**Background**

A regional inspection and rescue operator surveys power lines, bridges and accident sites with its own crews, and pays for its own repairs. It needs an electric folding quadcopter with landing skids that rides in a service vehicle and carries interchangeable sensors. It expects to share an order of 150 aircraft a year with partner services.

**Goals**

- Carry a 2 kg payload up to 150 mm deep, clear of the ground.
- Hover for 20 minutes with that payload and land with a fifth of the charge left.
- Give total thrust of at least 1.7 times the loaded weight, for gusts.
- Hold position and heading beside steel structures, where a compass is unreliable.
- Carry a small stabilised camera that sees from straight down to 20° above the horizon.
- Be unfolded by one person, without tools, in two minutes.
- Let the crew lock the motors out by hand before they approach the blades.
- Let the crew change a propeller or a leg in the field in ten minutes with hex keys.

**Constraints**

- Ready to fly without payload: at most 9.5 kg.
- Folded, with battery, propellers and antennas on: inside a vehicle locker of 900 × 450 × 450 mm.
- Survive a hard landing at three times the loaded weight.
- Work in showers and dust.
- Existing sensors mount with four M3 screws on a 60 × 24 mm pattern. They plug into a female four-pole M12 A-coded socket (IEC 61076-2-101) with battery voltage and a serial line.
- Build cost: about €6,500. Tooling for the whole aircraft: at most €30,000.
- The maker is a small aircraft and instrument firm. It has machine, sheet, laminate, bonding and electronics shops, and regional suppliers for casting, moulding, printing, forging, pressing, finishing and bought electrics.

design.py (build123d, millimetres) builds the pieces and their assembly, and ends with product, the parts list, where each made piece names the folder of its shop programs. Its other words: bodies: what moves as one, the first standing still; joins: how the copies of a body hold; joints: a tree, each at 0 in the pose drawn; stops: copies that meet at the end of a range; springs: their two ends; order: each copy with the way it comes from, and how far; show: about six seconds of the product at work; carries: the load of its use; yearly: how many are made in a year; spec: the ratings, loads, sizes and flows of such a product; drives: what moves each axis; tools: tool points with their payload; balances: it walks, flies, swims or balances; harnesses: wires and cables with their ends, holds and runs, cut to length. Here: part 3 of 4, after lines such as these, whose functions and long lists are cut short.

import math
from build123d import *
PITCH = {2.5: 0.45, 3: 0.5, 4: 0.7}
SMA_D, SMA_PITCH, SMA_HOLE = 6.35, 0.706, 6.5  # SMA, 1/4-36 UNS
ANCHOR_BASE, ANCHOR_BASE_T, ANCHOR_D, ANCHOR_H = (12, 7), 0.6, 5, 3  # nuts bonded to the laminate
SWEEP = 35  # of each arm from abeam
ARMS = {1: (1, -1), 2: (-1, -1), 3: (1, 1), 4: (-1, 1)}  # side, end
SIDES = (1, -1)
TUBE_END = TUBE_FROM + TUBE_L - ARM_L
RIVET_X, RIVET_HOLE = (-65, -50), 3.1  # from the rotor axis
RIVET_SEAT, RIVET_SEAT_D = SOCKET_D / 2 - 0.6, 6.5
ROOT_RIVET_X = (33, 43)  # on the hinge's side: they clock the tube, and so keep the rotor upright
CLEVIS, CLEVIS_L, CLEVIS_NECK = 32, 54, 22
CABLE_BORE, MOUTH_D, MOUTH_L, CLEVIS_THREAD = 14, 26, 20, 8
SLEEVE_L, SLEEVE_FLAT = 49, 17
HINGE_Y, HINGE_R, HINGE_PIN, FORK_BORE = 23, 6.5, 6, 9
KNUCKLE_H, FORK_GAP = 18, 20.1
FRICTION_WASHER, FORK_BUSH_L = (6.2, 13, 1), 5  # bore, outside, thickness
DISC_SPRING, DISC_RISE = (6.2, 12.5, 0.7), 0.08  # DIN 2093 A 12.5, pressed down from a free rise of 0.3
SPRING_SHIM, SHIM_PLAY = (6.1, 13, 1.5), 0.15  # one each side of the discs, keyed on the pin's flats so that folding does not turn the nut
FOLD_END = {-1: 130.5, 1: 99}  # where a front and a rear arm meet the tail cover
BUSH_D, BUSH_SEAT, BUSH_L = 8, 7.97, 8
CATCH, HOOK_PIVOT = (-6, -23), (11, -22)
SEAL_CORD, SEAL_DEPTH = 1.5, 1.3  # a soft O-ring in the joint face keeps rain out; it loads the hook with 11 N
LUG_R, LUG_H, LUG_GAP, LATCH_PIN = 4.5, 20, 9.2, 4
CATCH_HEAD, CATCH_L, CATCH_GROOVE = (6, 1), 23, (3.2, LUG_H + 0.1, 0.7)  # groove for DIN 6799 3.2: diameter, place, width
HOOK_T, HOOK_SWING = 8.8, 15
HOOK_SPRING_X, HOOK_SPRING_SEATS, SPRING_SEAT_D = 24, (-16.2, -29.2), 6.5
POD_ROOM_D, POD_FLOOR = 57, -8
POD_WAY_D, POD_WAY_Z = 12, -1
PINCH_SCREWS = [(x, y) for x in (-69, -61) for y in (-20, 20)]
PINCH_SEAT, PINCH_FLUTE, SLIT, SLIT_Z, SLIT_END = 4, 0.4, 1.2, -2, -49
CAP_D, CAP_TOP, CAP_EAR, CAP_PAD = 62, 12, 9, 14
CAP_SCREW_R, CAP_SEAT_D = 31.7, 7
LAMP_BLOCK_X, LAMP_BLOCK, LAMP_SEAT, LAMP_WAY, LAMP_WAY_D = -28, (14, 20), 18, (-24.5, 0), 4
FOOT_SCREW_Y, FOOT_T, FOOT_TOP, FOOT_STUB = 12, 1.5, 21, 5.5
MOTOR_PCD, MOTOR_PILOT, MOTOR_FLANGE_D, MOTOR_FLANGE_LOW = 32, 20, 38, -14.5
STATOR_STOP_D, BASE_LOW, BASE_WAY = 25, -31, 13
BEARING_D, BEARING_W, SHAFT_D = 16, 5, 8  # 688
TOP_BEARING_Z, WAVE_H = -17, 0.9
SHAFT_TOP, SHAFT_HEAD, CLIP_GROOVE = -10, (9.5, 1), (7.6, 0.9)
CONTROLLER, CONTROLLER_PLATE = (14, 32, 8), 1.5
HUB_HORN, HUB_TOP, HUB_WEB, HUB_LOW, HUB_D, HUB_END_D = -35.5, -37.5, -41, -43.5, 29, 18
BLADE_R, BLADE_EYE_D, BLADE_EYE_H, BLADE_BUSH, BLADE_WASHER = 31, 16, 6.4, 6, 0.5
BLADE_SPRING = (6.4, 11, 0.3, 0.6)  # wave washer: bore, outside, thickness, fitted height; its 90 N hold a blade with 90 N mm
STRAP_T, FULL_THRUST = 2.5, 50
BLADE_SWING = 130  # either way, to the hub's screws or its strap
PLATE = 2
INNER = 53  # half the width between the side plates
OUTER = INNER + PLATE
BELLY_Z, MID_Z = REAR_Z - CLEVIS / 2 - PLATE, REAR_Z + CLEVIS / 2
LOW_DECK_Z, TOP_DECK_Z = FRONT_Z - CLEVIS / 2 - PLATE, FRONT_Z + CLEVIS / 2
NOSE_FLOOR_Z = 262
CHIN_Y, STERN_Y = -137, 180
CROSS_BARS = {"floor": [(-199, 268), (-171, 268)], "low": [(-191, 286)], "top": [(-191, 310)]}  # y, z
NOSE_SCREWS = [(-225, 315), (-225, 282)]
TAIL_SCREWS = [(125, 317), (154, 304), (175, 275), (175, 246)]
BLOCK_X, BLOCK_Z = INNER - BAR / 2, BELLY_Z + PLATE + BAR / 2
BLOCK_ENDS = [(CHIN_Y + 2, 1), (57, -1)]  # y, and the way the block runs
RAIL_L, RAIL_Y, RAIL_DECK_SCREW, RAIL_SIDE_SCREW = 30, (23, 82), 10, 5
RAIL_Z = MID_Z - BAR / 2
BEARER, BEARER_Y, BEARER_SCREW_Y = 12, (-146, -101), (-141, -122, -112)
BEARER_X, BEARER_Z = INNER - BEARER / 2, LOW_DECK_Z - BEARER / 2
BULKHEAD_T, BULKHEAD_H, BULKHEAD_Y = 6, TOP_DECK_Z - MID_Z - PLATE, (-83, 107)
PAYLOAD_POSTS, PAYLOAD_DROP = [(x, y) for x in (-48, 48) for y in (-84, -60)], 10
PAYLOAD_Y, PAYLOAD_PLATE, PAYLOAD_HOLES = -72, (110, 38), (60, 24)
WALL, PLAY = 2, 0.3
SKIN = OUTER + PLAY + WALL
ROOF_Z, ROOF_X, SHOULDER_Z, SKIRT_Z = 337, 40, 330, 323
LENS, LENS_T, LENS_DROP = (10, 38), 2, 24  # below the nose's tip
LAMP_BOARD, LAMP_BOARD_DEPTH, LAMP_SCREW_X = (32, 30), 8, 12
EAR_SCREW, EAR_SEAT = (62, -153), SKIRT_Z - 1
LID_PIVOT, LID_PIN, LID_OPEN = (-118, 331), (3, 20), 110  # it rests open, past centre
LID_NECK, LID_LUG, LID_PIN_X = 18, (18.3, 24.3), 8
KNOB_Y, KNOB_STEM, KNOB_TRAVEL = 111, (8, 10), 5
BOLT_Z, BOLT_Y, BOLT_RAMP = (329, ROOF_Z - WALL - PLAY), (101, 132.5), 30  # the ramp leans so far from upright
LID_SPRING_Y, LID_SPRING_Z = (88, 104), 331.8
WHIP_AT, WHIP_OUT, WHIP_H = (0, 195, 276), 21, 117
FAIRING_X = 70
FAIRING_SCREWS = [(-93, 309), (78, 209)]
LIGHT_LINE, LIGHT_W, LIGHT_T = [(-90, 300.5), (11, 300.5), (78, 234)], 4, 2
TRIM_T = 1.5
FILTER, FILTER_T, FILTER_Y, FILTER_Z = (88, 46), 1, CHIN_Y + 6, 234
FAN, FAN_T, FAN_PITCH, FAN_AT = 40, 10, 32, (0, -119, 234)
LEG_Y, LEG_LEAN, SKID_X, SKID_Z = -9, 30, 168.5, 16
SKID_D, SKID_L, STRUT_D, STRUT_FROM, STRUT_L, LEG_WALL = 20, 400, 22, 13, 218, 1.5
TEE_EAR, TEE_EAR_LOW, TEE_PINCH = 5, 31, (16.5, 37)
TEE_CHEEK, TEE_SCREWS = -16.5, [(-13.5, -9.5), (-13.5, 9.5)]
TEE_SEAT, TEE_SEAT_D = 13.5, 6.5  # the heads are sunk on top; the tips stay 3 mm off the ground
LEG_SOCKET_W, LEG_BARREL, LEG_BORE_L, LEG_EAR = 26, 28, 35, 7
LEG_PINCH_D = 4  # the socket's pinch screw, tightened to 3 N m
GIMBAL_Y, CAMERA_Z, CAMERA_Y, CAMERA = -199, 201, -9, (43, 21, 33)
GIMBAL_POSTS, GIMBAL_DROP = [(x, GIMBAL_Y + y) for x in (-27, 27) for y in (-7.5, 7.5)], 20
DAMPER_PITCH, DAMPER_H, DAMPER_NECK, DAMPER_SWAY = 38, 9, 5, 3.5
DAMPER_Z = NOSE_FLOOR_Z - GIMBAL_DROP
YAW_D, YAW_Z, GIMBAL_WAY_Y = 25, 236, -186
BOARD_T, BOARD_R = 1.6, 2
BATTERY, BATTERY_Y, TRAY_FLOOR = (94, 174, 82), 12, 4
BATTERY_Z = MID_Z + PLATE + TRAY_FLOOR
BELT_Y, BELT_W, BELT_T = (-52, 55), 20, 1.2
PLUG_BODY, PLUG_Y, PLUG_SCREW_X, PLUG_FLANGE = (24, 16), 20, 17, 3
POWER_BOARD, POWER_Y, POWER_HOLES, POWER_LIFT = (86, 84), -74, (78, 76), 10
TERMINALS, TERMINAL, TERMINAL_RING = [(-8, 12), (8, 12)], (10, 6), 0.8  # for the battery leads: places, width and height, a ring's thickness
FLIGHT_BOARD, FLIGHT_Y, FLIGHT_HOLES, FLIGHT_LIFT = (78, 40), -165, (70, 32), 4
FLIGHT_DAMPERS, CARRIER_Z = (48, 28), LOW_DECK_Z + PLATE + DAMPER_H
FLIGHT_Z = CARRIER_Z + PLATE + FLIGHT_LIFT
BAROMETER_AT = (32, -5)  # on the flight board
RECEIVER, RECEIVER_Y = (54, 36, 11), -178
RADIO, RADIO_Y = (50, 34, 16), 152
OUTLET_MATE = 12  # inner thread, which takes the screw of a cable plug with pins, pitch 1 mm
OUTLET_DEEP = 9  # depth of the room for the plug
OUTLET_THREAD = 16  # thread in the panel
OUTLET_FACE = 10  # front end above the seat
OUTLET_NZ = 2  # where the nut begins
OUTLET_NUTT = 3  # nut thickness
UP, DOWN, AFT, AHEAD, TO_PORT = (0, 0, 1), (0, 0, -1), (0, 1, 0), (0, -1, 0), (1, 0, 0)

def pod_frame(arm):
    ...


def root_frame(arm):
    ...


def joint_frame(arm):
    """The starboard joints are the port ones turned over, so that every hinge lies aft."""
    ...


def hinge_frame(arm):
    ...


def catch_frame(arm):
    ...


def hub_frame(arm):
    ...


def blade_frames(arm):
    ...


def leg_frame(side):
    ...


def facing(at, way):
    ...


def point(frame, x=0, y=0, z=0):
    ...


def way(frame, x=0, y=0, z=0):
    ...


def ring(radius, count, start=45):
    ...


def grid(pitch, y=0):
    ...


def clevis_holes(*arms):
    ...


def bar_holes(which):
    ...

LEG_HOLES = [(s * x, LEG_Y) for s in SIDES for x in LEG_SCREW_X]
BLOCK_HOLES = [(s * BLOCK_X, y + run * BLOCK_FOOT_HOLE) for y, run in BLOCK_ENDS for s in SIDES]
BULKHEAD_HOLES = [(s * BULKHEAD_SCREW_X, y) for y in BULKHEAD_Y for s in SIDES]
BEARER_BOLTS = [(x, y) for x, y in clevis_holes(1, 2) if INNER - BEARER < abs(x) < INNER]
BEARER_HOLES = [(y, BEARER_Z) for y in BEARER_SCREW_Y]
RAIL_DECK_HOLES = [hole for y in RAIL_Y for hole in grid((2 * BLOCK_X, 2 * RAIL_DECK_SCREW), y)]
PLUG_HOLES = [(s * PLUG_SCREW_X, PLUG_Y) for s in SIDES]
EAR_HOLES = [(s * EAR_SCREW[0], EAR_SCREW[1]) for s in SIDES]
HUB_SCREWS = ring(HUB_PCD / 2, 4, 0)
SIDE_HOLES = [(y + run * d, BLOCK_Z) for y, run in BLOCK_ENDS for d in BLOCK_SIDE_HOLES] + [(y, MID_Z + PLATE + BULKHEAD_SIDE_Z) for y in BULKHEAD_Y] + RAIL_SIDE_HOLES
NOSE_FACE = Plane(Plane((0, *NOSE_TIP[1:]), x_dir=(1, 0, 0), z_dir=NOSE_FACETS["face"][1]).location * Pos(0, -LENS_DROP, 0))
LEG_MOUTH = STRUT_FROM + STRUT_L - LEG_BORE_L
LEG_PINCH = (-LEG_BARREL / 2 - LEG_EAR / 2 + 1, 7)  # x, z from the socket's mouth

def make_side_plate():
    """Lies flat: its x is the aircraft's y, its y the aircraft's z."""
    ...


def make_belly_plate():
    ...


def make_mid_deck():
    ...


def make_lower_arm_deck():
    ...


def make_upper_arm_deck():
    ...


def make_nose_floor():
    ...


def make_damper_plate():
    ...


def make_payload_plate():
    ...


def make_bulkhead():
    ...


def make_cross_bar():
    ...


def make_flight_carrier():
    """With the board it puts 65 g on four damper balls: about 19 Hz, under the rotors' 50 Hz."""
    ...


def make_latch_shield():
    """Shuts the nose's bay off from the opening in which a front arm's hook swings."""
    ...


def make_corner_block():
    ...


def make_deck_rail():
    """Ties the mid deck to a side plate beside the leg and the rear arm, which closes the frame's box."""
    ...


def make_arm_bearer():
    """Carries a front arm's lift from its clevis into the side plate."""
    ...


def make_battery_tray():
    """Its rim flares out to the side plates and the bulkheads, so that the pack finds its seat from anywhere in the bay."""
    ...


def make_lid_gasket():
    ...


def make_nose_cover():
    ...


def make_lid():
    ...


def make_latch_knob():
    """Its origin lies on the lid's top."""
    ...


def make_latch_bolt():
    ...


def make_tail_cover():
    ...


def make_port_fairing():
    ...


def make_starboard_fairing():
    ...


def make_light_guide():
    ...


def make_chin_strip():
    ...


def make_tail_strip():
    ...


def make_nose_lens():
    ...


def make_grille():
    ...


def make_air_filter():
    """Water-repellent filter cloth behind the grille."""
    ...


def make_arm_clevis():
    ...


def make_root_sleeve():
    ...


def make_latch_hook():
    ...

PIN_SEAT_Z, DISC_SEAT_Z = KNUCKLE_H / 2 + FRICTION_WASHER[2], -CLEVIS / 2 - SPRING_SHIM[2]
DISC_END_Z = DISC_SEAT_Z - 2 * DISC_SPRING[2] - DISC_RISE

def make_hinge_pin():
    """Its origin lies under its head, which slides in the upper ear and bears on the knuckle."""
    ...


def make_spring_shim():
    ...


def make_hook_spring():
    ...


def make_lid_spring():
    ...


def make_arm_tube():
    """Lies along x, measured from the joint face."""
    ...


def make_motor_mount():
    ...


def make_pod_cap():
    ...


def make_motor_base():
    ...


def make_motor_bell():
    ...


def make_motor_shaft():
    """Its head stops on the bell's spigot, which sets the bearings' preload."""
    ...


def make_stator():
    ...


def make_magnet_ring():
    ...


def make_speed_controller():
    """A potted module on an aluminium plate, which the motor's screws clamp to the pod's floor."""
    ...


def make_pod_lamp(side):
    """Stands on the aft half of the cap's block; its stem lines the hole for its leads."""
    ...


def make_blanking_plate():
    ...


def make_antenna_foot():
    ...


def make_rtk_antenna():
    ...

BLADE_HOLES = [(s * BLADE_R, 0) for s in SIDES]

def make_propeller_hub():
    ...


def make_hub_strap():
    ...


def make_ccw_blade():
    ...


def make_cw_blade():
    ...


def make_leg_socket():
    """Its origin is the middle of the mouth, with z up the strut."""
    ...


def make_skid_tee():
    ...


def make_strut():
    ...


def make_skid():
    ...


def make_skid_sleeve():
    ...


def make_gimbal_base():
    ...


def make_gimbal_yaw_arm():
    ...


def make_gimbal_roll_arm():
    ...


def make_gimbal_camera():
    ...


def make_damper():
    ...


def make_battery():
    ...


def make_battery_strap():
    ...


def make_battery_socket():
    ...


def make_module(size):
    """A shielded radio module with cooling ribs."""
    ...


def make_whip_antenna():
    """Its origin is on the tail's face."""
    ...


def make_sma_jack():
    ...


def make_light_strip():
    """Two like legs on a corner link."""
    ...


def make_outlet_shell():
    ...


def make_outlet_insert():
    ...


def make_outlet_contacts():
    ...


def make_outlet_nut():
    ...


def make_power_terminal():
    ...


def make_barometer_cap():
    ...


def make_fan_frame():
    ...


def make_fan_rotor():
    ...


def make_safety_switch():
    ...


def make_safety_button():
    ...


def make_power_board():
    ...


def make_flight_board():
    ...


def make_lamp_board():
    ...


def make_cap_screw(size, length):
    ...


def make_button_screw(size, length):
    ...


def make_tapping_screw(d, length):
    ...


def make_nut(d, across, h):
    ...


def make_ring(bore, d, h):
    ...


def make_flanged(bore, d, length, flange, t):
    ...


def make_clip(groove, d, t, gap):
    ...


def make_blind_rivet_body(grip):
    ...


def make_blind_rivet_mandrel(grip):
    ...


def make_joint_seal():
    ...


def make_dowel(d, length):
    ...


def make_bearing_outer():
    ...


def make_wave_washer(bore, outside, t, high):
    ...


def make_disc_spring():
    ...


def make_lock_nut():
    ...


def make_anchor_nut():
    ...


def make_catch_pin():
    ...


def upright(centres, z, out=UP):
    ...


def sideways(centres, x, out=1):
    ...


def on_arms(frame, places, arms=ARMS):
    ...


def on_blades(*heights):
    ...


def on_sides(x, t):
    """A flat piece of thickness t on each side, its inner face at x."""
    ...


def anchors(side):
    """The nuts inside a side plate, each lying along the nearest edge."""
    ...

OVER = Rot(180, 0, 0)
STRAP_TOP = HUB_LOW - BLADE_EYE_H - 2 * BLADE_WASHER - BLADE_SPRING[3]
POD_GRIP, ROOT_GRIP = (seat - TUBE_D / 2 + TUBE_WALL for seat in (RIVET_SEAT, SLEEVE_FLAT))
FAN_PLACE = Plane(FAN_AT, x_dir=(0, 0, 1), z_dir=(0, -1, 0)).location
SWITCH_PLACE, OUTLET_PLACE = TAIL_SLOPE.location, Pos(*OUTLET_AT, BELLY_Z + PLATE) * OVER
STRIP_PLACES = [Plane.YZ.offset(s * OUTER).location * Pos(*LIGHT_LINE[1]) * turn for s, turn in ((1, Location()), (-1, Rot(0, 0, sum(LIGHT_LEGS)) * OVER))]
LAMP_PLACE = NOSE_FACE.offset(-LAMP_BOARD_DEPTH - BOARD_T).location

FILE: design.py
PLACES = {  # piece: {where: the copies there}
    "Frame screw": {
        "blocks": upright(BLOCK_HOLES, BELLY_Z, DOWN), "bulkheads": upright(BULKHEAD_HOLES, MID_Z, DOWN), "sides": sideways(SIDE_HOLES, OUTER), "bearers": sideways(BEARER_HOLES, OUTER),
        "floor": upright(bar_holes("floor"), NOSE_FLOOR_Z, DOWN), "low": upright(bar_holes("low"), LOW_DECK_Z, DOWN), "top": upright(bar_holes("top"), TOP_DECK_Z + PLATE),
        **{f"{which} bar": sideways(ends, OUTER) for which, ends in CROSS_BARS.items()}, "deck": upright(BULKHEAD_HOLES[:2], TOP_DECK_Z + PLATE), "rails": upright(RAIL_DECK_HOLES, MID_Z + PLATE),
        "posts": upright(GIMBAL_POSTS, NOSE_FLOOR_Z + PLATE), "gimbal": upright(GIMBAL_POSTS, DAMPER_Z - PLATE, DOWN), "flight": upright(grid(FLIGHT_HOLES, FLIGHT_Y), FLIGHT_Z + BOARD_T),
        **on_arms(pod_frame, upright(ring(MOTOR_PCD / 2, 4), POD_FLOOR + CONTROLLER_PLATE))},
    "Short screw": {
        "belly": upright(grid(POWER_HOLES, POWER_Y), BELLY_Z, DOWN) + upright(PAYLOAD_POSTS, BELLY_Z + PLATE), "payload": upright(PAYLOAD_POSTS, BELLY_Z - PAYLOAD_DROP - PLATE, DOWN),
        "power": upright(grid(POWER_HOLES, POWER_Y), BELLY_Z + PLATE + POWER_LIFT + BOARD_T), "grille": [facing((s * BLOCK_X, CHIN_Y, BLOCK_Z), (0, -1, 0)) for s in SIDES]},
    "Socket screw": {"deck": upright(PLUG_HOLES, MID_Z, DOWN)},
    "Cover screw": {"nose": sideways(NOSE_SCREWS, SKIN) + upright(EAR_HOLES, EAR_SEAT), "tail": sideways(TAIL_SCREWS, SKIN)},
    "Fairing screw": {"sides": sideways(FAIRING_SCREWS, OUTER + 4)},
    "Deck screw": {
        "front top": upright(clevis_holes(1, 2), TOP_DECK_Z + PLATE), "front low": upright([p for p in clevis_holes(1, 2) if p not in BEARER_BOLTS], LOW_DECK_Z, DOWN),
        "rear top": upright(clevis_holes(3, 4), MID_Z + PLATE), "rear low": upright(clevis_holes(3, 4), BELLY_Z, DOWN),
        "leg top": upright(LEG_HOLES, MID_Z + PLATE), "leg low": upright(LEG_HOLES, BELLY_Z, DOWN)},
    "Bearer screw": {"front": upright(BEARER_BOLTS, LOW_DECK_Z - BEARER, DOWN)},
    "Pinch screw": on_arms(pod_frame, upright(PINCH_SCREWS, PINCH_SEAT)),
    "Tee screw": {side: [leg_frame(side) * facing((TEE_EAR, *TEE_PINCH), (1, 0, 0))] for side in SIDES},
    "Skid screw": {side: [leg_frame(side) * place for place in upright(TEE_SCREWS, TEE_SEAT)] for side in SIDES},
    "Leg screw": {side: [leg_frame(side) * facing((LEG_PINCH[0], -LEG_SOCKET_W / 2, LEG_MOUTH + LEG_PINCH[1]), (0, -1, 0))] for side in SIDES},
    "Pod screw": on_arms(pod_frame, upright(ring(CAP_SCREW_R, 4), CAP_EAR)),
    "Foot screw": on_arms(pod_frame, upright([(0, s * FOOT_SCREW_Y) for s in SIDES], CAP_PAD + FOOT_T)),
    "Hub screw": on_arms(hub_frame, upright(HUB_SCREWS, HUB_WEB, DOWN)),
    "Blade screw": on_arms(hub_frame, upright(BLADE_HOLES, STRAP_TOP - STRAP_T, DOWN)),
    "Fan screw": {"fan": [FAN_PLACE * Pos(x, y) * OVER for x, y in grid((FAN_PITCH, FAN_PITCH))]},
    "Lamp screw": {"nose": [LAMP_PLACE * Pos(s * LAMP_SCREW_X, 0) * OVER for s in SIDES]},
    "Anchor nut": {"deck": [Pos(x, y, TOP_DECK_Z) * Rot(0, 0, math.copysign(90 - SWEEP, x)) * OVER for x, y in EAR_HOLES], **{n: anchors(side) for n, side in enumerate(SIDES, 1)},
                   "payload": [Pos(x, y, BELLY_Z - PAYLOAD_DROP) for x, y in grid(PAYLOAD_HOLES, PAYLOAD_Y)]},
    "Root rivet": {arm: [joint_frame(arm) * facing((x, SLEEVE_FLAT, 0), (0, 1, 0)) for x in ROOT_RIVET_X] for arm in ARMS},
    "Tube rivet": on_arms(pod_frame, upright([(x, 0) for x in RIVET_X], RIVET_SEAT)),
    "Cable bush": on_arms(root_frame, [facing((-CLEVIS_L, 0, 0), (-1, 0, 0))]),
    "Pod bush": on_arms(pod_frame, [facing((TUBE_END, 0, POD_WAY_Z), (-1, 0, 0))]),
    "Joint seal": on_arms(root_frame, [facing((SEAL_CORD / 2 - SEAL_DEPTH, 0, 0), (1, 0, 0))]),
    "Port lamp": on_arms(pod_frame, [Pos(*LAMP_WAY, LAMP_SEAT)], (1, 3)),
    "Starboard lamp": on_arms(pod_frame, [Pos(*LAMP_WAY, LAMP_SEAT)], (2, 4)),
    "Hinge bush": on_arms(joint_frame, [Pos(0, HINGE_Y, z) for z in (-KNUCKLE_H / 2, KNUCKLE_H / 2 - BUSH_L)]),
    "Friction washer": on_arms(hinge_frame, [Pos(0, 0, KNUCKLE_H / 2), Pos(0, 0, -KNUCKLE_H / 2) * OVER]),
    "Fork bush": on_arms(hinge_frame, [Pos(0, 0, -FORK_GAP / 2 - 0.4) * OVER]),
    "Spring shim": on_arms(hinge_frame, [Pos(0, 0, z) * OVER for z in (-CLEVIS / 2, DISC_END_Z)]),
    "Disc spring": on_arms(hinge_frame, [Pos(0, 0, DISC_SEAT_Z - k * DISC_SPRING[2]) * OVER for k in (0, 1)]),
    "Hinge nut": on_arms(hinge_frame, [Pos(0, 0, DISC_END_Z - SPRING_SHIM[2]) * OVER]),
    "Bearing inner": on_arms(pod_frame, [Pos(0, 0, z) for z in (BASE_LOW, TOP_BEARING_Z)]),
    "Blade bush": on_arms(hub_frame, upright(BLADE_HOLES, STRAP_TOP)),
    "Blade washer": on_blades(BLADE_EYE_H / 2, -BLADE_EYE_H / 2 - BLADE_WASHER),
    "CW blade": {arm: blade_frames(arm) for arm in (1, 4)},
    "CCW blade": {arm: blade_frames(arm) for arm in (2, 3)},
    "Cross bar": {which: [Pos(0, y, z) for y, z in ends] for which, ends in CROSS_BARS.items()},
    "Damper": {"gimbal": upright(grid((DAMPER_PITCH, DAMPER_PITCH), GIMBAL_Y), DAMPER_Z), "flight": upright(grid(FLIGHT_DAMPERS, FLIGHT_Y), LOW_DECK_Z + PLATE)},
    "Power terminal": {"board": [Pos(x, POWER_Y + y, BELLY_Z + PLATE + POWER_LIFT + BOARD_T) for x, y in TERMINALS]},
    "Short spacer": {"power": upright(grid(POWER_HOLES, POWER_Y), BELLY_Z + PLATE), "payload": upright(PAYLOAD_POSTS, BELLY_Z, DOWN)},
    "Gimbal spacer": {"floor": upright(GIMBAL_POSTS, NOSE_FLOOR_Z, DOWN)},
}
PLACES |= {piece: PLACES[mate] for piece, mate in (("Bearing outer", "Bearing inner"), ("Rivet mandrel", "Tube rivet"), ("Root mandrel", "Root rivet"), ("Blade spring", "Blade bush"))}
PLACES["Terminal screw"] = {"board": [place * Pos(0, 0, TERMINAL[1] + TERMINAL_RING) for place in PLACES["Power terminal"]["board"]]}


def placed(name, piece):
    return [place * piece for places in PLACES[name].values() for place in places]


def each_arm(frame, piece, place=Location(), arms=ARMS):
    return [frame(arm) * place * piece for arm in arms]


def each(places, piece):
    return [place * piece for place in places]


if __name__ == "__main__":
    assembly = Compound(children=[
        Pos(0, 0, BELLY_Z) * make_belly_plate(),  # Belly plate-1
        Pos(0, 0, MID_Z) * make_mid_deck(),  # Mid deck-1
        *each(on_sides(INNER, PLATE), make_side_plate()),  # Side plate
        Pos(0, 0, LOW_DECK_Z) * make_lower_arm_deck(),  # Lower arm deck-1
        Pos(0, 0, TOP_DECK_Z) * make_upper_arm_deck(),  # Upper arm deck-1
        Pos(0, 0, NOSE_FLOOR_Z) * make_nose_floor(),  # Nose floor-1
        Pos(0, GIMBAL_Y, DAMPER_Z - PLATE) * make_damper_plate(),  # Damper plate-1
        Pos(0, PAYLOAD_Y, BELLY_Z - PAYLOAD_DROP - PLATE) * make_payload_plate(),  # Payload plate-1
        *each([Pos(0, y + BULKHEAD_T / 2, MID_Z + PLATE) * Rot(90, 0, 0) for y in BULKHEAD_Y], make_bulkhead()),  # Bulkhead
        *placed("Cross bar", make_cross_bar()),  # Cross bar
        Pos(0, FLIGHT_Y, CARRIER_Z) * make_flight_carrier(),  # Flight carrier-1
        *each([Pos(0, 0, LOW_DECK_Z + PLATE), Pos(0, 0, TOP_DECK_Z - PLAY) * Rot(0, 180, 0)], make_latch_shield()),  # Latch shield
        *each([Pos(s * BLOCK_X, y, BLOCK_Z) * Rot(0, 0, 90 - 90 * run) for y, run in BLOCK_ENDS for s in SIDES], make_corner_block()),  # Corner block
        *each([Pos(s * BEARER_X, 0, BEARER_Z) * Rot(0, 90 - 90 * s, 0) for s in SIDES], make_arm_bearer()),  # Arm bearer
        *each([Pos(s * BLOCK_X, y, RAIL_Z) for y in RAIL_Y for s in SIDES], make_deck_rail()),  # Deck rail
        Pos(0, 0, MID_Z + PLATE) * make_battery_tray(),  # Battery tray-1
        Location() * make_nose_cover(),  # Nose cover-1
        Location() * make_lid(),  # Lid-1
        Location() * make_tail_cover(),  # Tail cover-1
        Location() * make_port_fairing(),  # Port fairing-1
        Location() * make_starboard_fairing(),  # Starboard fairing-1
        Location() * make_grille(),  # Grille-1
        Plane.XZ.offset(-FILTER_Y - FILTER_T).location * Pos(0, FILTER_Z) * make_air_filter(),  # Air filter-1
        Location() * make_lid_gasket(),  # Lid gasket-1
        Pos(0, KNOB_Y, ROOF_Z) * make_latch_knob(),  # Latch knob-1
        Pos(0, KNOB_Y, ROOF_Z) * make_latch_bolt(),  # Latch bolt-1
        Pos(0, KNOB_Y, BOLT_Z[0]) * OVER * make_tapping_screw(2.9, 13),  # Knob screw-1
        facing((0, LID_SPRING_Y[0], LID_SPRING_Z), (0, 1, 0)) * make_lid_spring(),  # Lid spring-1
        *each(sideways([LID_PIVOT], LID_PIN_X), make_dowel(*LID_PIN)),  # Lid pin
        *each(on_sides(FAIRING_X - LIGHT_T, LIGHT_T), make_light_guide()),  # Light guide
        *each(on_sides(OUTER, TRIM_T), make_chin_strip()),  # Chin strip
        *each(on_sides(OUTER, TRIM_T), make_tail_strip()),  # Tail strip
        NOSE_FACE.offset(-1.5 - LENS_T).location * make_nose_lens(),  # Nose lens-1
        *each_arm(joint_frame, make_arm_clevis()),  # Arm clevis
        *each_arm(joint_frame, make_root_sleeve()),  # Root sleeve
        *each_arm(joint_frame, make_latch_hook()),  # Latch hook
        *each_arm(joint_frame, make_hook_spring(), facing((HOOK_SPRING_X, HOOK_SPRING_SEATS[0], 0), (0, -1, 0))),  # Hook spring
        *each_arm(catch_frame, make_catch_pin()),  # Catch pin
        *each_arm(catch_frame, make_clip(CATCH_GROOVE[0], 7, 0.6, 2.7), Pos(0, 0, -CATCH_GROOVE[1] - 0.65) * Rot(0, 0, 90)),  # Catch clip
        *each_arm(joint_frame, make_dowel(LATCH_PIN, LUG_H), Pos(*HOOK_PIVOT, -LUG_H / 2)),  # Hook pin
        *each_arm(hinge_frame, make_hinge_pin(), Pos(0, 0, PIN_SEAT_Z)),  # Hinge pin
        *placed("Friction washer", make_ring(*FRICTION_WASHER)),  # Friction washer
        *placed("Fork bush", make_ring(HINGE_PIN, FORK_BORE + 0.03, FORK_BUSH_L)),  # Fork bush
        *placed("Spring shim", make_spring_shim()),  # Spring shim
        *placed("Disc spring", make_disc_spring()),  # Disc spring
        *placed("Hinge nut", make_lock_nut()),  # Hinge nut
        *placed("Hinge bush", make_ring(HINGE_PIN, BUSH_D, BUSH_L)),  # Hinge bush
        *placed("Cable bush", make_flanged(CABLE_BORE - 2, CABLE_BORE - 0.1, CLEVIS_L - MOUTH_L, CABLE_BORE + 2, 1)),  # Cable bush
        *placed("Pod bush", make_flanged(POD_WAY_D - 2, POD_WAY_D - 0.1, 9, POD_WAY_D + 2, 1)),  # Pod bush
        *placed("Joint seal", make_joint_seal()),  # Joint seal
        *each_arm(root_frame, make_arm_tube()),  # Arm tube
        *each_arm(pod_frame, make_motor_mount()),  # Motor mount
        *each_arm(pod_frame, make_pod_cap()),  # Pod cap
        *placed("Port lamp", make_pod_lamp(1)),  # Port lamp
        *placed("Starboard lamp", make_pod_lamp(-1)),  # Starboard lamp
        *each_arm(pod_frame, make_antenna_foot(), Pos(0, 0, CAP_PAD), (1, 2)),  # Antenna foot
        *each_arm(pod_frame, make_rtk_antenna(), Pos(0, 0, FOOT_TOP), (1, 2)),  # RTK antenna
        *each_arm(pod_frame, make_blanking_plate(), Pos(0, 0, CAP_PAD), (3, 4)),  # Blanking plate
        *each_arm(pod_frame, make_speed_controller(), Pos(0, 0, POD_FLOOR)),  # Speed controller
        *each_arm(pod_frame, make_motor_base()),  # Motor base
        *each_arm(pod_frame, make_stator()),  # Stator
        *each_arm(pod_frame, make_magnet_ring()),  # Magnet ring
        *each_arm(pod_frame, make_motor_bell()),  # Motor bell
        *each_arm(pod_frame, make_motor_shaft()),  # Motor shaft
        *placed("Bearing inner", make_ring(SHAFT_D, 10.6, BEARING_W)),  # Bearing inner
        *placed("Bearing outer", make_bearing_outer()),  # Bearing outer
        *each_arm(pod_frame, make_wave_washer(12.8, 15.6, 0.2, WAVE_H), Pos(0, 0, TOP_BEARING_Z - WAVE_H)),  # Wave washer
        *each_arm(pod_frame, make_clip(CLIP_GROOVE[0], 10.4, 0.8, 1.8), Pos(0, 0, TOP_BEARING_Z + BEARING_W)),  # Shaft circlip
        *each_arm(hub_frame, make_propeller_hub()),  # Propeller hub
        *each_arm(hub_frame, make_hub_strap(), Pos(0, 0, STRAP_TOP - STRAP_T)),  # Hub strap
        *placed("CW blade", make_cw_blade()),  # CW blade
        *placed("CCW blade", make_ccw_blade()),  # CCW blade
        *placed("Blade bush", make_ring(4.2, BLADE_BUSH, HUB_LOW - STRAP_TOP)),  # Blade bush
        *placed("Blade washer", make_ring(BLADE_BUSH + 0.2, 14, BLADE_WASHER)),  # Blade washer
        *placed("Blade spring", make_wave_washer(*BLADE_SPRING)),  # Blade spring
        *each([leg_frame(s) * Pos(0, 0, LEG_MOUTH) for s in SIDES], make_leg_socket()),  # Leg socket
        *each([leg_frame(s) * Pos(0, 0, STRUT_FROM) for s in SIDES], make_strut()),  # Strut
        *each([leg_frame(s) for s in SIDES], make_skid_tee()),  # Skid tee
        *each([facing((s * SKID_X, LEG_Y - SKID_L / 2, SKID_Z), (0, 1, 0)) for s in SIDES], make_skid()),  # Skid
        *each([facing((s * SKID_X, LEG_Y + end * SKID_L / 2, SKID_Z), (0, -end, 0)) for s in SIDES for end in SIDES], make_skid_sleeve()),  # Skid sleeve
        Pos(0, GIMBAL_Y, 0) * make_gimbal_base(),  # Gimbal base-1
        Pos(0, GIMBAL_Y, 0) * make_gimbal_yaw_arm(),  # Gimbal yaw arm-1
        Pos(0, GIMBAL_Y, 0) * make_gimbal_roll_arm(),  # Gimbal roll arm-1
        Pos(0, GIMBAL_Y + CAMERA_Y, CAMERA_Z) * make_gimbal_camera(),  # Gimbal camera-1
        *placed("Damper", make_damper()),  # Damper
        Pos(0, BATTERY_Y, BATTERY_Z) * make_battery(),  # Battery-1
        *each([Pos(0, y, MID_Z) for y in BELT_Y], make_battery_strap()),  # Battery strap
        Pos(0, PLUG_Y, MID_Z + PLATE) * make_battery_socket(),  # Battery socket-1
        Pos(0, POWER_Y, BELLY_Z + PLATE + POWER_LIFT) * make_power_board(),  # Power board-1
        *placed("Power terminal", make_power_terminal()),  # Power terminal
        Pos(0, FLIGHT_Y, FLIGHT_Z) * make_flight_board(),  # Flight board-1
        Pos(0, FLIGHT_Y, FLIGHT_Z + BOARD_T) * Pos(*BAROMETER_AT) * make_barometer_cap(),  # Barometer cap-1
        LAMP_PLACE * make_lamp_board(),  # Lamp board-1
        *each(upright(grid(FLIGHT_HOLES, FLIGHT_Y), CARRIER_Z + PLATE), make_ring(3.2, 6, FLIGHT_LIFT)),  # Board spacer
        Pos(0, RECEIVER_Y, TOP_DECK_Z + PLATE) * make_module(RECEIVER),  # RTK receiver-1
        Pos(0, RADIO_Y, MID_Z + PLATE) * make_module(RADIO),  # Radio-1
        Pos(WHIP_AT) * make_whip_antenna(),  # Whip antenna-1
        Pos(0, -WALL, 0) * facing(WHIP_AT, (0, 1, 0)) * make_sma_jack(),  # SMA jack-1
        facing(WHIP_AT, (0, 1, 0)) * make_nut(SMA_D, 8, 2),  # SMA nut-1
        *each(STRIP_PLACES, make_light_strip()),  # Light strip
        FAN_PLACE * make_fan_frame(),  # Fan frame-1
        FAN_PLACE * make_fan_rotor(),  # Fan rotor-1
        SWITCH_PLACE * make_safety_switch(),  # Safety switch-1
        SWITCH_PLACE * make_safety_button(),  # Safety button-1
        SWITCH_PLACE * Pos(0, 0, -6) * make_nut(12, 14, 3),  # Switch nut-1
        OUTLET_PLACE * make_outlet_shell(),  # Payload socket-1
        OUTLET_PLACE * make_outlet_insert(),  # Payload insert-1
        OUTLET_PLACE * make_outlet_contacts(),  # Payload contacts-1
        OUTLET_PLACE * make_outlet_nut(),  # Payload nut-1
        *placed("Short spacer", make_ring(3, 6, POWER_LIFT)),  # Short spacer
        *placed("Gimbal spacer", make_ring(3, 5, GIMBAL_DROP)),  # Gimbal spacer
        *placed("Anchor nut", make_anchor_nut()),  # Anchor nut
        *placed("Tube rivet", make_blind_rivet_body(POD_GRIP)),  # Tube rivet
        *placed("Rivet mandrel", make_blind_rivet_mandrel(POD_GRIP)),  # Rivet mandrel
        *placed("Root rivet", make_blind_rivet_body(ROOT_GRIP)),  # Root rivet
        *placed("Root mandrel", make_blind_rivet_mandrel(ROOT_GRIP)),  # Root mandrel
        *placed("Frame screw", make_button_screw(3, 8)),  # Frame screw
        *placed("Short screw", make_button_screw(3, 6)),  # Short screw
        *placed("Socket screw", make_button_screw(3, 5)),  # Socket screw
        *placed("Cover screw", make_button_screw(3, 10)),  # Cover screw
        *placed("Deck screw", make_button_screw(4, 8)),  # Deck screw
        *placed("Bearer screw", make_button_screw(4, 20)),  # Bearer screw
        *placed("Foot screw", make_button_screw(2.5, 6)),  # Foot screw
        *placed("Pod screw", make_cap_screw(2.5, 6)),  # Pod screw
        *placed("Hub screw", make_cap_screw(3, 8)),  # Hub screw
        *placed("Tee screw", make_cap_screw(3, 10)),  # Tee screw
        *placed("Pinch screw", make_cap_screw(3, 12)),  # Pinch screw
        *placed("Leg screw", make_cap_screw(LEG_PINCH_D, 20)),  # Leg screw
        *placed("Skid screw", make_cap_screw(3, 20)),  # Skid screw
        *placed("Fairing screw", make_button_screw(3, 10)),  # Fairing screw
        *placed("Terminal screw", make_button_screw(4, 6)),  # Terminal screw
        *placed("Blade screw", make_cap_screw(4, 16)),  # Blade screw
        *placed("Fan screw", make_tapping_screw(2.9, 16)),  # Fan screw
        *placed("Lamp screw", make_tapping_screw(2.2, 6.5)),  # Lamp screw
    ])


# ---------------------------------------------------------------- pieces

BLACK, GREY, GREEN = "black anodised", "#77787a paint", "#3fdc48 plastic"
# The flight loads (160 MPa in the decks) need T300 carbon and epoxy: plates 3K twill, 0/45/90; tubes roll-wrapped, two thirds of the fibre lengthwise.
CARBON = "carbon fibre epoxy laminate"
MADE = {  # (material, finish): pieces
    (CARBON, "#1c1c1e plastic"): ["Belly plate", "Mid deck", "Side plate", "Lower arm deck", "Upper arm deck", "Nose floor", "Damper plate", "Payload plate", "Arm tube", "Strut", "Skid"],
    ("aluminium 7075-T6", BLACK): ["Arm clevis", "Root sleeve", "Latch hook", "Motor mount"],
    ("aluminium 6061-T6", BLACK): ["Pod cap", "Blanking plate", "Motor base", "Motor bell", "Propeller hub", "Hub strap", "Skid tee",
                                   "Bulkhead", "Cross bar", "Corner block", "Deck rail", "Arm bearer", "Leg socket"],
    ("stainless steel 420", "stainless steel"): ["Hinge pin", "Spring shim", "Motor shaft"],
    ("stainless steel 304", "stainless steel"): ["Hook spring", "Lid spring", "Flight carrier"],
    ("PA12", GREY): ["Nose cover", "Lid", "Tail cover", "Port fairing", "Starboard fairing"],
    ("PA12", "#3a3a3c plastic"): ["Grille", "Battery tray", "Latch bolt", "Latch shield"],
    ("fabric", "black fabric"): ["Air filter"],
    ("PA12", "#e3c414 plastic"): ["Latch knob"],
    ("acrylic", GREEN): ["Light guide", "Chin strip", "Tail strip"],
    ("acrylic", "white plastic"): ["Nose lens"],
    ("PA6-GF30", "#58595b plastic"): ["CW blade", "CCW blade"],
    ("rubber EPDM", "#cfcfcf rubber"): ["Skid sleeve"],
    ("FR4", "green plastic"): ["Power board", "Flight board", "Lamp board"],
}
STANDARD = {
    "Frame screw": "ISO7380 M3x8", "Short screw": "ISO7380 M3x6", "Socket screw": "ISO7380 M3x5", "Cover screw": "ISO7380 M3x10", "Deck screw": "ISO7380 M4x8", "Foot screw": "ISO7380 M2.5x6",
    "Pod screw": "ISO4762 M2.5x6", "Hub screw": "ISO4762 M3x8", "Tee screw": "ISO4762 M3x10", "Pinch screw": "ISO4762 M3x12", "Leg screw": "ISO4762 M4x20", "Blade screw": "ISO4762 M4x16",
    "Bearer screw": "ISO7380 M4x20", "Fan screw": "TAPPING 2.9x16", "Knob screw": "TAPPING 2.9x13", "Lamp screw": "TAPPING 2.2x6.5", "Hinge nut": "ISO7040 M5", "Catch clip": "DIN6799 3.2",
    "Skid screw": "ISO4762 M3x20", "Fairing screw": "ISO7380 M3x10", "Terminal screw": "ISO7380 M4x6",
    "Hook pin": "ISO2338 4x20", "Lid pin": "ISO2338 3x20", "Bearing inner": "BEARING 688", "Bearing outer": "BEARING 688"}
# 0.087 N m an amp. Hovering with the payload takes 0.75 N m; full throttle at 44.4 V settles at 4500 rpm, 1.5 N m and 17 A.
MOTOR = "frameless brushless outrunner motor 6015, 24N28P, N42SH magnets, 110 KV, 48 V, 14 A, 23 A peak"
GIMBAL = "three-axis brushless gimbal camera with motors and encoders, 12 V 5 W"
FAN_UNIT = "axial fan 40 x 40 x 10 with brushless motor, 12 V 1 W, 11 m3/h"
SWITCH = "sealed momentary push button for a 12 mm hole, gold contacts, JST GH socket, 24 V 0.1 A"
OUTLET = "circular connector M12 A, 4 pins, panel, rear mount, 250 V, 4 A"
RIVET = "blind rivet 3 x 6, dome, aluminium, grip 1.5 to 3.5"
LONG_RIVET = "blind rivet 3 x 8, dome, aluminium, grip 3 to 5"


def thread(male, d, pitch, start, end):
    return {"male": male, "d": d, "pitch": pitch, "from": start, "to": end}


def unit(name, material, finish, grams, *threads, **more):
    return {"bought": name, "material": material, "finish": finish, "grams": grams, **({"threads": list(threads)} if threads else {}), **more}


def through_m3(length):
    return thread(False, 3, PITCH[3], (0, 0, 0), (0, 0, length))


UNITS = {
    "Stator": unit(MOTOR, "electrical steel and copper", "copper", 175),
    "Magnet ring": unit(MOTOR, "steel and neodymium", "nickel", 55),
    "Speed controller": unit("potted brushless speed controller, 12S 40 A, current limit set to 23 A, thermal cut-back, with lamp output", "aluminium and epoxy", "#1d3a2a plastic", 24),
    "Port lamp": unit("red LED navigation lamp 5 V 0.5 W with leads", "PC", "#505153 plastic", 2),
    "Starboard lamp": unit("green LED navigation lamp 5 V 0.5 W with leads", "PC", "#505153 plastic", 2),
    "Antenna foot": unit("SMA flange antenna mount with U.FL socket", "brass and PA6", "#2a2a2c plastic", 6, thread(True, SMA_D, SMA_PITCH, (0, 0, 7), (0, 0, 13))),
    "RTK antenna": unit("helical multi-band GNSS antenna, SMA", "ASA", "#7c7d7f plastic", 15, thread(False, SMA_D, SMA_PITCH, (0, 0, 0), (0, 0, 7))),
    "Whip antenna": unit("2.4 GHz elbow dipole antenna, SMA", "ABS", "#5a5b5d plastic", 11, thread(False, SMA_D, SMA_PITCH, (0, 2, 0), (0, 9, 0))),
    "SMA jack": unit("SMA bulkhead jack with 1.13 coax pigtail", "brass", "gold", 3, thread(True, SMA_D, SMA_PITCH, (0, 0, 0), (0, 0, 10))),
    "SMA nut": unit("SMA panel nut 1/4-36", "brass", "gold", 0.4, thread(False, SMA_D, SMA_PITCH, (0, 0, 0), (0, 0, 2))),
    "RTK receiver": unit("dual-antenna RTK GNSS receiver module, 5 V 1 W", "aluminium", "aluminium", 30),
    "Radio": unit("video and telemetry radio module 2.4 GHz, 12 V 4 W", "aluminium", "#30343a paint", 50),
    "Gimbal base": unit(GIMBAL, "aluminium", "#55565a paint", 28),
    "Gimbal yaw arm": unit(GIMBAL, "aluminium", BLACK, 22),
    "Gimbal roll arm": unit(GIMBAL, "aluminium", "aluminium", 22),
    "Gimbal camera": unit(GIMBAL, "aluminium", BLACK, 28),
    "Damper": unit("gimbal damper ball 10 x 9, neck 5", "silicone", "black rubber", 0.8),
    "Board spacer": unit("nylon spacer sleeve 3.2 x 6 x 4", "PA6", "white plastic", 0.1),
    "Barometer cap": unit("open-cell foam cap for a pressure sensor, self-adhesive", "foam", "black foam", 0.05),
    "Lid gasket": unit("self-adhesive EPDM foam sealing tape 4 x 2", "foam", "black foam", 0.2),

    "Joint seal": unit("O-ring 26 x 1.5, EPDM, 40 Shore A", "rubber EPDM", "black rubber", 0.2),
    "Anchor nut": unit("adhesive-bonded anchor nut M3, base 12 x 7", "stainless steel 304", "stainless steel", 0.55, through_m3(ANCHOR_H)),
    "Power terminal": unit("solder-in screw terminal M4, 10 x 10 x 6, 85 A", "brass", "tin", 4.5, thread(False, 4, PITCH[4], (0, 0, 0), (0, 0, TERMINAL[1]))),
    "Payload socket": unit(OUTLET, "brass, nickel plated", "nickel", 17.1, thread(True, OUTLET_THREAD, 1.5, (0, 0, 0), (0, 0, OUTLET_FACE)),
                           thread(False, OUTLET_MATE, 1, (0, 0, OUTLET_FACE - OUTLET_DEEP), (0, 0, OUTLET_FACE))),
    "Payload insert": unit(OUTLET, "pa66", "black plastic", 2),
    "Payload contacts": unit(OUTLET, "brass, gold plated", "gold", 0.77),
    "Payload nut": unit(OUTLET, "brass, nickel plated", "nickel", 2.8, thread(False, OUTLET_THREAD, 1.5, (0, 0, OUTLET_NZ), (0, 0, OUTLET_NZ + OUTLET_NUTT))),
    "Battery": unit("lithium-ion battery pack 12S 44.4 V 14 Ah with BMS protection, thermistor, fuse and power switch", "PC-ABS and cells", "#2b2d31 plastic", 2900),
    "Battery strap": unit("hook-and-loop battery strap 20 mm", "fabric", "black fabric", 6),
    "Battery socket": unit("anti-spark blade battery connector, panel mount, contacts floating 1 mm, with leads, 60 V 90 A", "PA6 and brass", "#d9a514 plastic", 18,
                           *(thread(False, 3, PITCH[3], (s * PLUG_SCREW_X, 0, 0), (s * PLUG_SCREW_X, 0, PLUG_FLANGE)) for s in SIDES)),
    "Light strip": unit("green LED strip 12 V 1.5 W, two lengths on a corner link, sealed, self-adhesive, with leads", "aluminium", "white plastic", 4),
    "Fan frame": unit(FAN_UNIT, "pbt, glass-filled", "black plastic", 9.9),
    "Fan rotor": unit(FAN_UNIT, "pbt, glass-filled", "dark grey plastic", 6.8),
    "Safety switch": unit(SWITCH, "stainless steel 304", "stainless steel", 5, thread(True, 12, 0.75, (0, 0, 0), (0, 0, -12))),
    "Safety button": unit(SWITCH, "stainless steel 304", "stainless steel", 0.8),
    "Switch nut": unit(SWITCH, "brass", "nickel", 1.1, thread(False, 12, 0.75, (0, 0, 0), (0, 0, 3))),
    "Short spacer": unit("aluminium round spacer M3 x 10, threaded, outside 6", "aluminium", "aluminium", 0.6, through_m3(POWER_LIFT)),
    "Gimbal spacer": unit("aluminium round spacer M3 x 20, threaded, outside 5", "aluminium", "aluminium", 0.7, through_m3(GIMBAL_DROP)),
    "Hinge bush": unit("steel-backed PTFE bush 6 x 8 x 8", "steel, bronze and ptfe", "zinc steel", 1.3),
    "Fork bush": unit("bronze bush 6 x 9 x 5", "phosphor bronze", "bronze", 1.6),
    "Friction washer": unit("fabric laminate friction washer 6.2 x 13 x 1, runs dry, friction 0.25", "phenolic laminate", "#2a2420 plastic", 0.14),
    "Disc spring": unit("disc spring DIN 2093 A, 12.5 x 6.2 x 0.7, 660 N", "spring steel", "blackened spring steel", 0.5, flexible=True),
    "Catch pin": unit("hardened clevis pin 4 x 23 with clip groove", "stainless steel 420", "blackened steel", 2.4),
    "Cable bush": unit("nylon sleeve grommet 12 x 14 x 34, flanged", "PA6", "black plastic", 1.6),
    "Pod bush": unit("nylon sleeve grommet 10 x 12 x 9, flanged", "PA6", "black plastic", 0.4),
    "Blade bush": unit("hardened spacer bush 4.2 x 6 x 8", "stainless steel 420", "stainless steel", 0.9),
    "Blade washer": unit("ptfe washer 6.2 x 14 x 0.5", "ptfe", "#303030 plastic", 0.14),
    "Blade spring": unit("wave spring washer 6.4 x 11 x 0.3, 90 N at 0.6 high", "stainless spring steel 301", "stainless steel", 0.15, flexible=True),
    "Tube rivet": unit(RIVET, "aluminium AlMg3.5", BLACK, 0.13, set=True),
    "Rivet mandrel": unit(RIVET, "mild steel", "zinc steel", 0.17),
    "Root rivet": unit(LONG_RIVET, "aluminium AlMg3.5", BLACK, 0.15, set=True),
    "Root mandrel": unit(LONG_RIVET, "mild steel", "zinc steel", 0.2),
    "Wave washer": unit("wave spring washer for bearing 625, 15.6 x 12.8 x 0.2, 20 N", "spring steel", "bright steel", 0.1, flexible=True),
    "Shaft circlip": unit("shaft circlip DIN 471 8 x 0.8, groove 7.6 x 0.9", "spring steel", "blackened spring steel", 0.24, flexible=True),
}
PIECES = {name: {"folder": name.lower().replace(" ", "_"), "material": material, "finish": finish} for (material, finish), names in MADE.items() for name in names}
PIECES |= {name: {"bought": code, **({"finish": "stainless steel" if name in ("Blade screw", "Cover screw") else "blackened steel"} if "screw" in name else {})} for name, code in STANDARD.items()} | UNITS


# ---------------------------------------------------------------- bodies, joins and joints

def named(piece, *wheres):
    """The names of a piece's copies at these places."""
    at = [where for where, places in PLACES[piece].items() for _ in places]
    return [f"{piece}-{k}" for k, where in enumerate(at, 1) if where in wheres]


def of(arm, *pieces):
    return [name for piece in pieces for name in (named(piece, arm) if piece in PLACES else [f"{piece}-{arm}"])]


def first(count, piece):
    return [f"{piece}-{k}" for k in range(1, count + 1)]


def hinge(name, on, moves, frame, travel=None, **more):
    return {"name": name, "type": "hinge", "on": on, "moves": moves, "at": point(frame), "axis": way(frame, z=1), **({"range": travel} if travel else {}), **more}


def stowed(arm):
    """Both blades in line with the arm, outward in front and inward at the rear, and the hook pressed."""
    end = ARMS[arm][1]
    return {f"blade {arm}a": 90 * end, f"blade {arm}b": -90 * end, f"hook {arm}": HOOK_SWING}


def fold_angle(arm):
    """The arm points straight aft: a front one beside the body, a rear one behind it."""
    return 90 - ARMS[arm][1] * SWEEP


def topping(arm):
    return f"Antenna foot-{arm}" if arm < 3 else f"Blanking plate-{arm - 2}"


LAMPS = ("Port lamp", "Starboard lamp")
CAMERA_AT = (0, GIMBAL_Y + CAMERA_Y, CAMERA_Z)
bodies = {"frame": ["Belly plate-1"], "yaw arm": ["Gimbal yaw arm-1"], "roll arm": ["Gimbal roll arm-1"], "camera": ["Gimbal camera-1"], "lid": ["Lid-1", "Lid spring-1"],
          "lid latch": ["Latch knob-1", "Latch bolt-1", "Knob screw-1"], "fan": ["Fan rotor-1"], "button": ["Safety button-1"]}
joints = [
    hinge("gimbal yaw", "frame", "yaw arm", Pos(0, GIMBAL_Y, YAW_Z), [-135, 135]),
    hinge("gimbal roll", "yaw arm", "roll arm", facing(CAMERA_AT, (0, 1, 0)), [-30, 30]),
    hinge("gimbal pitch", "roll arm", "camera", facing(CAMERA_AT, (-1, 0, 0)), [-90, 25]),
    hinge("lid", "frame", "lid", facing((0, *LID_PIVOT), (1, 0, 0)), [0, LID_OPEN], after={"lid latch": KNOB_TRAVEL}, holds_by="hand"),
    {"name": "lid latch", "type": "slide", "on": "lid", "moves": "lid latch", "at": (0, KNOB_Y, ROOF_Z), "axis": (0, -1, 0), "range": [0, KNOB_TRAVEL]},
    hinge("fan", "frame", "fan", FAN_PLACE),
    {"name": "safety", "type": "slide", "on": "frame", "moves": "button", "at": point(SWITCH_PLACE, z=1.5), "axis": way(SWITCH_PLACE, z=-1), "range": [0, 1.5]}]
drives = [
    {"joint": "gimbal yaw", "by": ["Gimbal base-1", "Gimbal yaw arm-1"], "rated": 0.02, "peak": 0.03, "speed": 90},
    {"joint": "gimbal roll", "by": ["Gimbal yaw arm-1", "Gimbal roll arm-1"], "rated": 0.02, "peak": 0.03, "speed": 90},
    {"joint": "gimbal pitch", "by": ["Gimbal roll arm-1", "Gimbal camera-1"], "rated": 0.01, "peak": 0.02, "speed": 90},
    {"joint": "fan", "by": ["Fan frame-1", "Fan rotor-1"], "rated": 0.0005, "peak": 0.001, "speed": 36000}]
stops = [{"joint": "lid", "at": LID_OPEN, "between": ["Lid-1", "Nose cover-1"]}, *({"joint": "lid latch", "at": at, "between": ["Latch knob-1", "Lid-1"]} for at in (0, KNOB_TRAVEL))]
springs = [{"copy": "Lid spring-1", "from": ["lid", (0, LID_SPRING_Y[0], LID_SPRING_Z)], "to": ["lid latch", (0, LID_SPRING_Y[1], LID_SPRING_Z)]}]
joins = [["Nose lens-1", "Nose cover-1", "glue"], *([pin, "Nose cover-1", "glue"] for pin in first(2, "Lid pin")), ["Battery tray-1", "Mid deck-1", "glue"], ["Radio-1", "Mid deck-1", "glue"],
         ["RTK receiver-1", "Upper arm deck-1", "glue"], ["Light guide-1", "Port fairing-1", "glue"], ["Light guide-2", "Starboard fairing-1", "glue"],
         ["Lid gasket-1", "Nose cover-1", "glue"], ["Air filter-1", "Grille-1", "glue"], ["Barometer cap-1", "Flight board-1", "glue"],
         ["Payload insert-1", "Payload socket-1", "glue"],  # potted by its maker
         *([damper, plate, "snap"] for damper in named("Damper", "gimbal") for plate in ("Damper plate-1", "Gimbal base-1")),
         *([damper, plate, "snap"] for damper in named("Damper", "flight") for plate in ("Lower arm deck-1", "Flight carrier-1")),
         *([nut, plate, "glue"] for where, plate in (("deck", "Upper arm deck-1"), ("payload", "Payload plate-1"), (1, "Side plate-1"), (2, "Side plate-2")) for nut in named("Anchor nut", where))]
for n in (1, 2):
    joins += [[f"{strip}-{n}", f"Side plate-{n}", "glue"] for strip in ("Chin strip", "Tail strip", "Light strip")]
    joins += [[f"Latch shield-{n}", "Lower arm deck-1", "glue"], [f"Power terminal-{n}", "Power board-1", "solder"],
              [f"Battery strap-{n}", "Battery-1", "tie"], [f"Battery strap-{n}", "Mid deck-1", "tie"],  # hook and loop
              [f"Leg socket-{n}", f"Strut-{n}", "clamp"], [f"Skid tee-{n}", f"Strut-{n}", "clamp"], [f"Skid tee-{n}", f"Skid-{n}", "clamp"],
              *([f"Skid sleeve-{2 * n - k}", f"Skid-{n}", "press"] for k in (0, 1))]
for n in ARMS:
    bodies[f"arm {n}"] = of(n, "Root sleeve", "Arm tube", "Hinge bush", "Hook pin", "Hook spring", "Motor mount", "Pinch screw", "Tube rivet", "Rivet mandrel", "Pod cap", "Pod screw", "Foot screw", *LAMPS, "Pod bush",
                            "Speed controller", "Frame screw", "Motor base", "Stator", "Bearing outer", "Wave washer", "Friction washer", "Root rivet", "Root mandrel") + [topping(n)] + (of(n, "RTK antenna") if n < 3 else [])
    bodies[f"hook {n}"] = of(n, "Latch hook")
    bodies[f"rotor {n}"] = of(n, "Motor bell", "Magnet ring", "Motor shaft", "Bearing inner", "Shaft circlip", "Propeller hub", "Hub screw", "Hub strap", "Blade bush", "Blade washer", "Blade spring", "Blade screw")
    ready = stowed(n) | (stowed(n + 2) | {f"fold {n + 2}": fold_angle(n + 2)} if n < 3 else stowed(7 - n))  # the rear arms fold first
    joints += [hinge(f"fold {n}", "frame", f"arm {n}", joint_frame(n) * Pos(0, HINGE_Y), [0, FOLD_END[ARMS[n][1]]], after=ready, holds_by=[of(n, "Friction washer")[1], f"Arm clevis-{n}"]),
               hinge(f"hook {n}", f"arm {n}", f"hook {n}", joint_frame(n) * Pos(*HOOK_PIVOT), [0, HOOK_SWING]),
               hinge(f"rotor {n}", f"arm {n}", f"rotor {n}", pod_frame(n) * Pos(0, 0, TOP_BEARING_Z))]
    for letter, blade, washer, frame in zip("ab", of(n, "CW blade", "CCW blade"), of(n, "Blade washer")[1::2], blade_frames(n)):
        bodies[f"blade {n}{letter}"] = [blade]
        joints.append(hinge(f"blade {n}{letter}", f"rotor {n}", f"blade {n}{letter}", frame, [-BLADE_SWING, BLADE_SWING], holds_by=[washer, blade]))
    drives.append({"joint": f"rotor {n}", "by": of(n, "Stator", "Magnet ring"), "rated": 1.2, "peak": 2, "speed": 4500 * 6})
    stops += [{"joint": f"fold {n}", "at": 0, "between": of(n, "Root sleeve", "Arm clevis")}, {"joint": f"hook {n}", "at": HOOK_SWING, "between": of(n, "Latch hook", "Root sleeve")},
              {"joint": f"fold {n}", "at": FOLD_END[ARMS[n][1]], "between": [*of(n, "Motor mount" if n < 3 else "Root sleeve"), "Tail cover-1"]}]
    springs.append({"copy": f"Hook spring-{n}", "from": [f"arm {n}", point(joint_frame(n), HOOK_SPRING_X, HOOK_SPRING_SEATS[0])],
                    "to": [f"hook {n}", point(joint_frame(n), HOOK_SPRING_X, HOOK_SPRING_SEATS[1])]})
    for piece, other, how in (("Arm tube", "Root sleeve", "glue"), ("Motor mount", "Arm tube", "clamp"), ("Hinge bush", "Root sleeve", "press"), ("Hook pin", "Root sleeve", "press"),
                              ("Fork bush", "Arm clevis", "press"), ("Cable bush", "Arm clevis", "glue"), ("Catch clip", "Catch pin", "snap"), ("Stator", "Motor base", "glue"), ("Magnet ring", "Motor bell", "glue"),
                              ("Motor shaft", "Motor bell", "press"), ("Bearing inner", "Motor shaft", "press"), ("Shaft circlip", "Motor shaft", "snap"),
                              ("Friction washer", "Root sleeve", "glue"), ("Pod bush", "Motor mount", "glue"), ("Joint seal", "Arm clevis", "glue"), ("Port lamp", "Pod cap", "glue"), ("Starboard lamp", "Pod cap", "glue")):
        joins += [[copy, f"{other}-{n}", how] for copy in of(n, piece)]
    joins += [[of(n, "Bearing outer")[0], f"Motor base-{n}", "glue"],  # anaerobic retaining compound, cured under the preload, keeps the ring from creeping
              *([*rivet, "crimp"] for rivet in zip(of(n, "Tube rivet", "Root rivet"), of(n, "Rivet mandrel", "Root mandrel")))]


# ---------------------------------------------------------------- order of assembly

def put(copies, source=None, travel=40, **more):
    return {"put": [copies] if isinstance(copies, str) else copies, **({"from": source, "travel": travel} if source else {}), **more}


def drive(piece, *wheres, travel=12):
    """Steps that put these screws in along their axes, those that point the same way together."""
    ways = {}
    for where in wheres:
        for name, place in zip(named(piece, where), PLACES[piece][where]):
            ways.setdefault(way(place, z=1), []).append(name)
    return [put(names, source, travel) for source, names in ways.items()]


def group(name, steps, source, travel):
    return [{"group": name, "steps": steps}, put(f"@{name}", source, travel)]


def pairs(piece, travel=20):
    return [put(f"{piece}-{n}", (s, 0, 0), travel) for n, s in enumerate(SIDES, 1)]


def side_steps(n, side):
    plate = [put(of(n, "Side plate")), *drive("Anchor nut", n), put(of(n, "Light strip", "Chin strip", "Tail strip"), (side, 0, 0))]
    return [{"group": f"side {n}", "steps": plate}, put(f"@side {n}", path=[(2 * side, 1, 0), (1.4 * side, 0.7, 10), (0, 0, 120)])]


def clevis_steps(arms, source):
    return [step for n in arms for step in group(f"clevis {n}", [put(of(n, "Arm clevis")), *drive("Fork bush", n), *drive("Cable bush", n, travel=40), *drive("Joint seal", n)], source, 40)]


def arm_steps(n):
    out, front, aft, top = way(root_frame(n), x=1), way(joint_frame(n), y=-1), way(joint_frame(n), y=1), way(joint_frame(n), z=1)
    lower, upper = zip(of(n, "Bearing inner"), of(n, "Bearing outer"))
    stator = [put(of(n, "Motor base")), put(of(n, "Stator"), DOWN)]
    # The shaft's head stands on the anvil and a sleeve presses each bearing on by its inner ring, so the balls carry none of the force.
    # A guide sleeve on the shaft centres the base while the magnets draw the stator in.
    motor = [put(of(n, "Motor bell")), put(of(n, "Motor shaft"), DOWN), put(list(lower), UP), put(of(n, "Magnet ring"), UP),
             *group(f"stator {n}", stator, UP, 40), put(of(n, "Wave washer"), UP), put(list(upper), UP), put(of(n, "Shaft circlip"), UP)]
    pod = [put(of(n, "Motor mount")), *drive("Pod bush", n, travel=55), *group(f"motor {n}", motor, DOWN, 40), put(of(n, "Speed controller"), UP), *drive("Frame screw", n, travel=30)]
    arm = [put(of(n, "Root sleeve")), *(put(bush, top) for bush in of(n, "Hinge bush")), *drive("Friction washer", n),
           put(of(n, "Hook spring"), front), put(of(n, "Latch hook"), front), put(of(n, "Hook pin"), top), put(of(n, "Arm tube"), out, 60),
           *(put(list(rivet), aft, 12) for rivet in zip(of(n, "Root rivet"), of(n, "Root mandrel"))), *group(f"pod {n}", pod, out, 60), *drive("Pinch screw", n, travel=25),
           *(put(list(rivet), UP, 12) for rivet in zip(of(n, "Tube rivet"), of(n, "Rivet mandrel")))]
    ear_shim, nut_shim = of(n, "Spring shim")
    return [*group(f"arm {n}", arm, out, 40), put(of(n, "Hinge pin"), UP, 45), *(put(copy, DOWN, 12) for copy in (ear_shim, *of(n, "Disc spring"), nut_shim)), *drive("Hinge nut", n),
            put(of(n, "Catch pin"), UP), put(of(n, "Catch clip"), way(root_frame(n), x=-1), 7)]


def cap_steps(n):
    cap = [put(of(n, "Pod cap")), put(of(n, *LAMPS), UP), put(topping(n), UP), *drive("Foot screw", n)]
    return [*group(f"cap {n}", cap, UP, 30), *drive("Pod screw", n)]


def propeller_steps(n):
    """Built upside down on the bench from a weighed pair of blades, balanced, and fitted whole."""
    washers = of(n, "Blade washer")
    propeller = [put(of(n, "Propeller hub")), put(of(n, "Blade bush"), DOWN, 15), put(washers[::2], DOWN, 15), put(of(n, "CW blade", "CCW blade"), DOWN, 20),
                 put(washers[1::2], DOWN, 15), put(of(n, "Blade spring"), DOWN, 15), put(of(n, "Hub strap"), DOWN, 15), *drive("Blade screw", n, travel=20)]
    return [*group(f"propeller {n}", propeller, DOWN, 20), *drive("Hub screw", n, travel=25)]


def leg_steps(n, side):
    along = way(leg_frame(side), z=1)
    leg = [put(of(n, "Skid tee")), put(of(n, "Skid"), way(leg_frame(side), y=-1), 230), put(of(n, "Strut"), along), *drive("Tee screw", side), *drive("Skid screw", side, travel=30),
           put(f"Skid sleeve-{2 * n - 1}", AFT, 110), put(f"Skid sleeve-{2 * n}", AHEAD, 110)]
    return [*group(f"leg {n}", leg, way(leg_frame(side), z=-1), 50), *drive("Leg screw", side, travel=22)]


order = [
    put("Belly plate-1"), put(first(4, "Corner block"), UP), *drive("Frame screw", "blocks"), put(first(2, "Leg socket"), UP, 70), *drive("Deck screw", "leg low"),
    *drive("Short spacer", "power", "payload"), *drive("Short screw", "belly"),
    *group("payload plate", [put("Payload plate-1"), *drive("Anchor nut", "payload")], DOWN, 40), *drive("Short screw", "payload"),
    put([f"Payload {part}-1" for part in ("socket", "insert", "contacts")], UP), put("Payload nut-1", DOWN),
    *group("power board", [put("Power board-1"), *drive("Power terminal", "board")], UP, 40), *drive("Short screw", "power"),
    *group("mid deck", [put("Mid deck-1"), *clevis_steps((3, 4), DOWN), *drive("Deck screw", "rear top"), put(first(2, "Bulkhead"), UP), *drive("Frame screw", "bulkheads"),
                        put(first(4, "Deck rail"), DOWN), *drive("Frame screw", "rails"), put("Battery socket-1", UP), *drive("Socket screw", "deck"), put("Radio-1", UP)], UP, 60),
    *drive("Terminal screw", "board"),
    *group("grille", [put("Grille-1"), put("Air filter-1", AFT), put(["Fan frame-1", "Fan rotor-1"], AFT), *drive("Fan screw", "fan", travel=20)], AHEAD, 40), *drive("Short screw", "grille"),
    *(step for n, side in enumerate(SIDES, 1) for step in side_steps(n, side)), *drive("Frame screw", "sides"),
    put("Port fairing-1", (1, 0, 0)), put("Starboard fairing-1", (-1, 0, 0)), *drive("Fairing screw", "sides", travel=25), *pairs("Light guide"),
    *group("nose floor", [put("Nose floor-1"), put(named("Cross bar", "floor"), UP), *drive("Frame screw", "floor"), *drive("Gimbal spacer", "floor"), *drive("Frame screw", "posts")], DOWN, 70),
    *drive("Frame screw", "floor bar"),
    *group("gimbal", [put("Damper plate-1"), put(named("Damper", "gimbal"), UP), put([f"Gimbal {part}-1" for part in ("base", "yaw arm", "roll arm", "camera")], path=[(0, 0, 4), (0, -80, 0)])], DOWN, 70),
    *drive("Frame screw", "gimbal"),
    *group("lower deck", [put("Lower arm deck-1"), put(named("Cross bar", "low"), UP), *drive("Frame screw", "low"), *clevis_steps((1, 2), UP), *drive("Deck screw", "front low"),
                          put(first(2, "Arm bearer"), DOWN), *drive("Bearer screw", "front", travel=25),
                          put(first(2, "Latch shield"), UP), put(named("Damper", "flight"), UP), put("Flight carrier-1", UP), put(first(4, "Board spacer"), UP),
                          put("Flight board-1", UP), *drive("Frame screw", "flight"), put("Barometer cap-1", UP)], UP, 60),
    *drive("Frame screw", "low bar", "bearers"),
    *(step for n in ARMS for step in arm_steps(n)), *drive("Deck screw", "leg top"), put("Battery tray-1", UP, 100),
    *group("upper deck", [put("Upper arm deck-1"), *drive("Anchor nut", "deck"), put(named("Cross bar", "top"), DOWN), *drive("Frame screw", "top"), put("RTK receiver-1", UP)], UP, 40),
    *drive("Frame screw", "top bar", "deck"), *drive("Deck screw", "front top", "rear low"),
    *(step for n, side in enumerate(SIDES, 1) for step in leg_steps(n, side)),
    *(step for n in ARMS for step in cap_steps(n)), put(first(2, "RTK antenna"), UP),
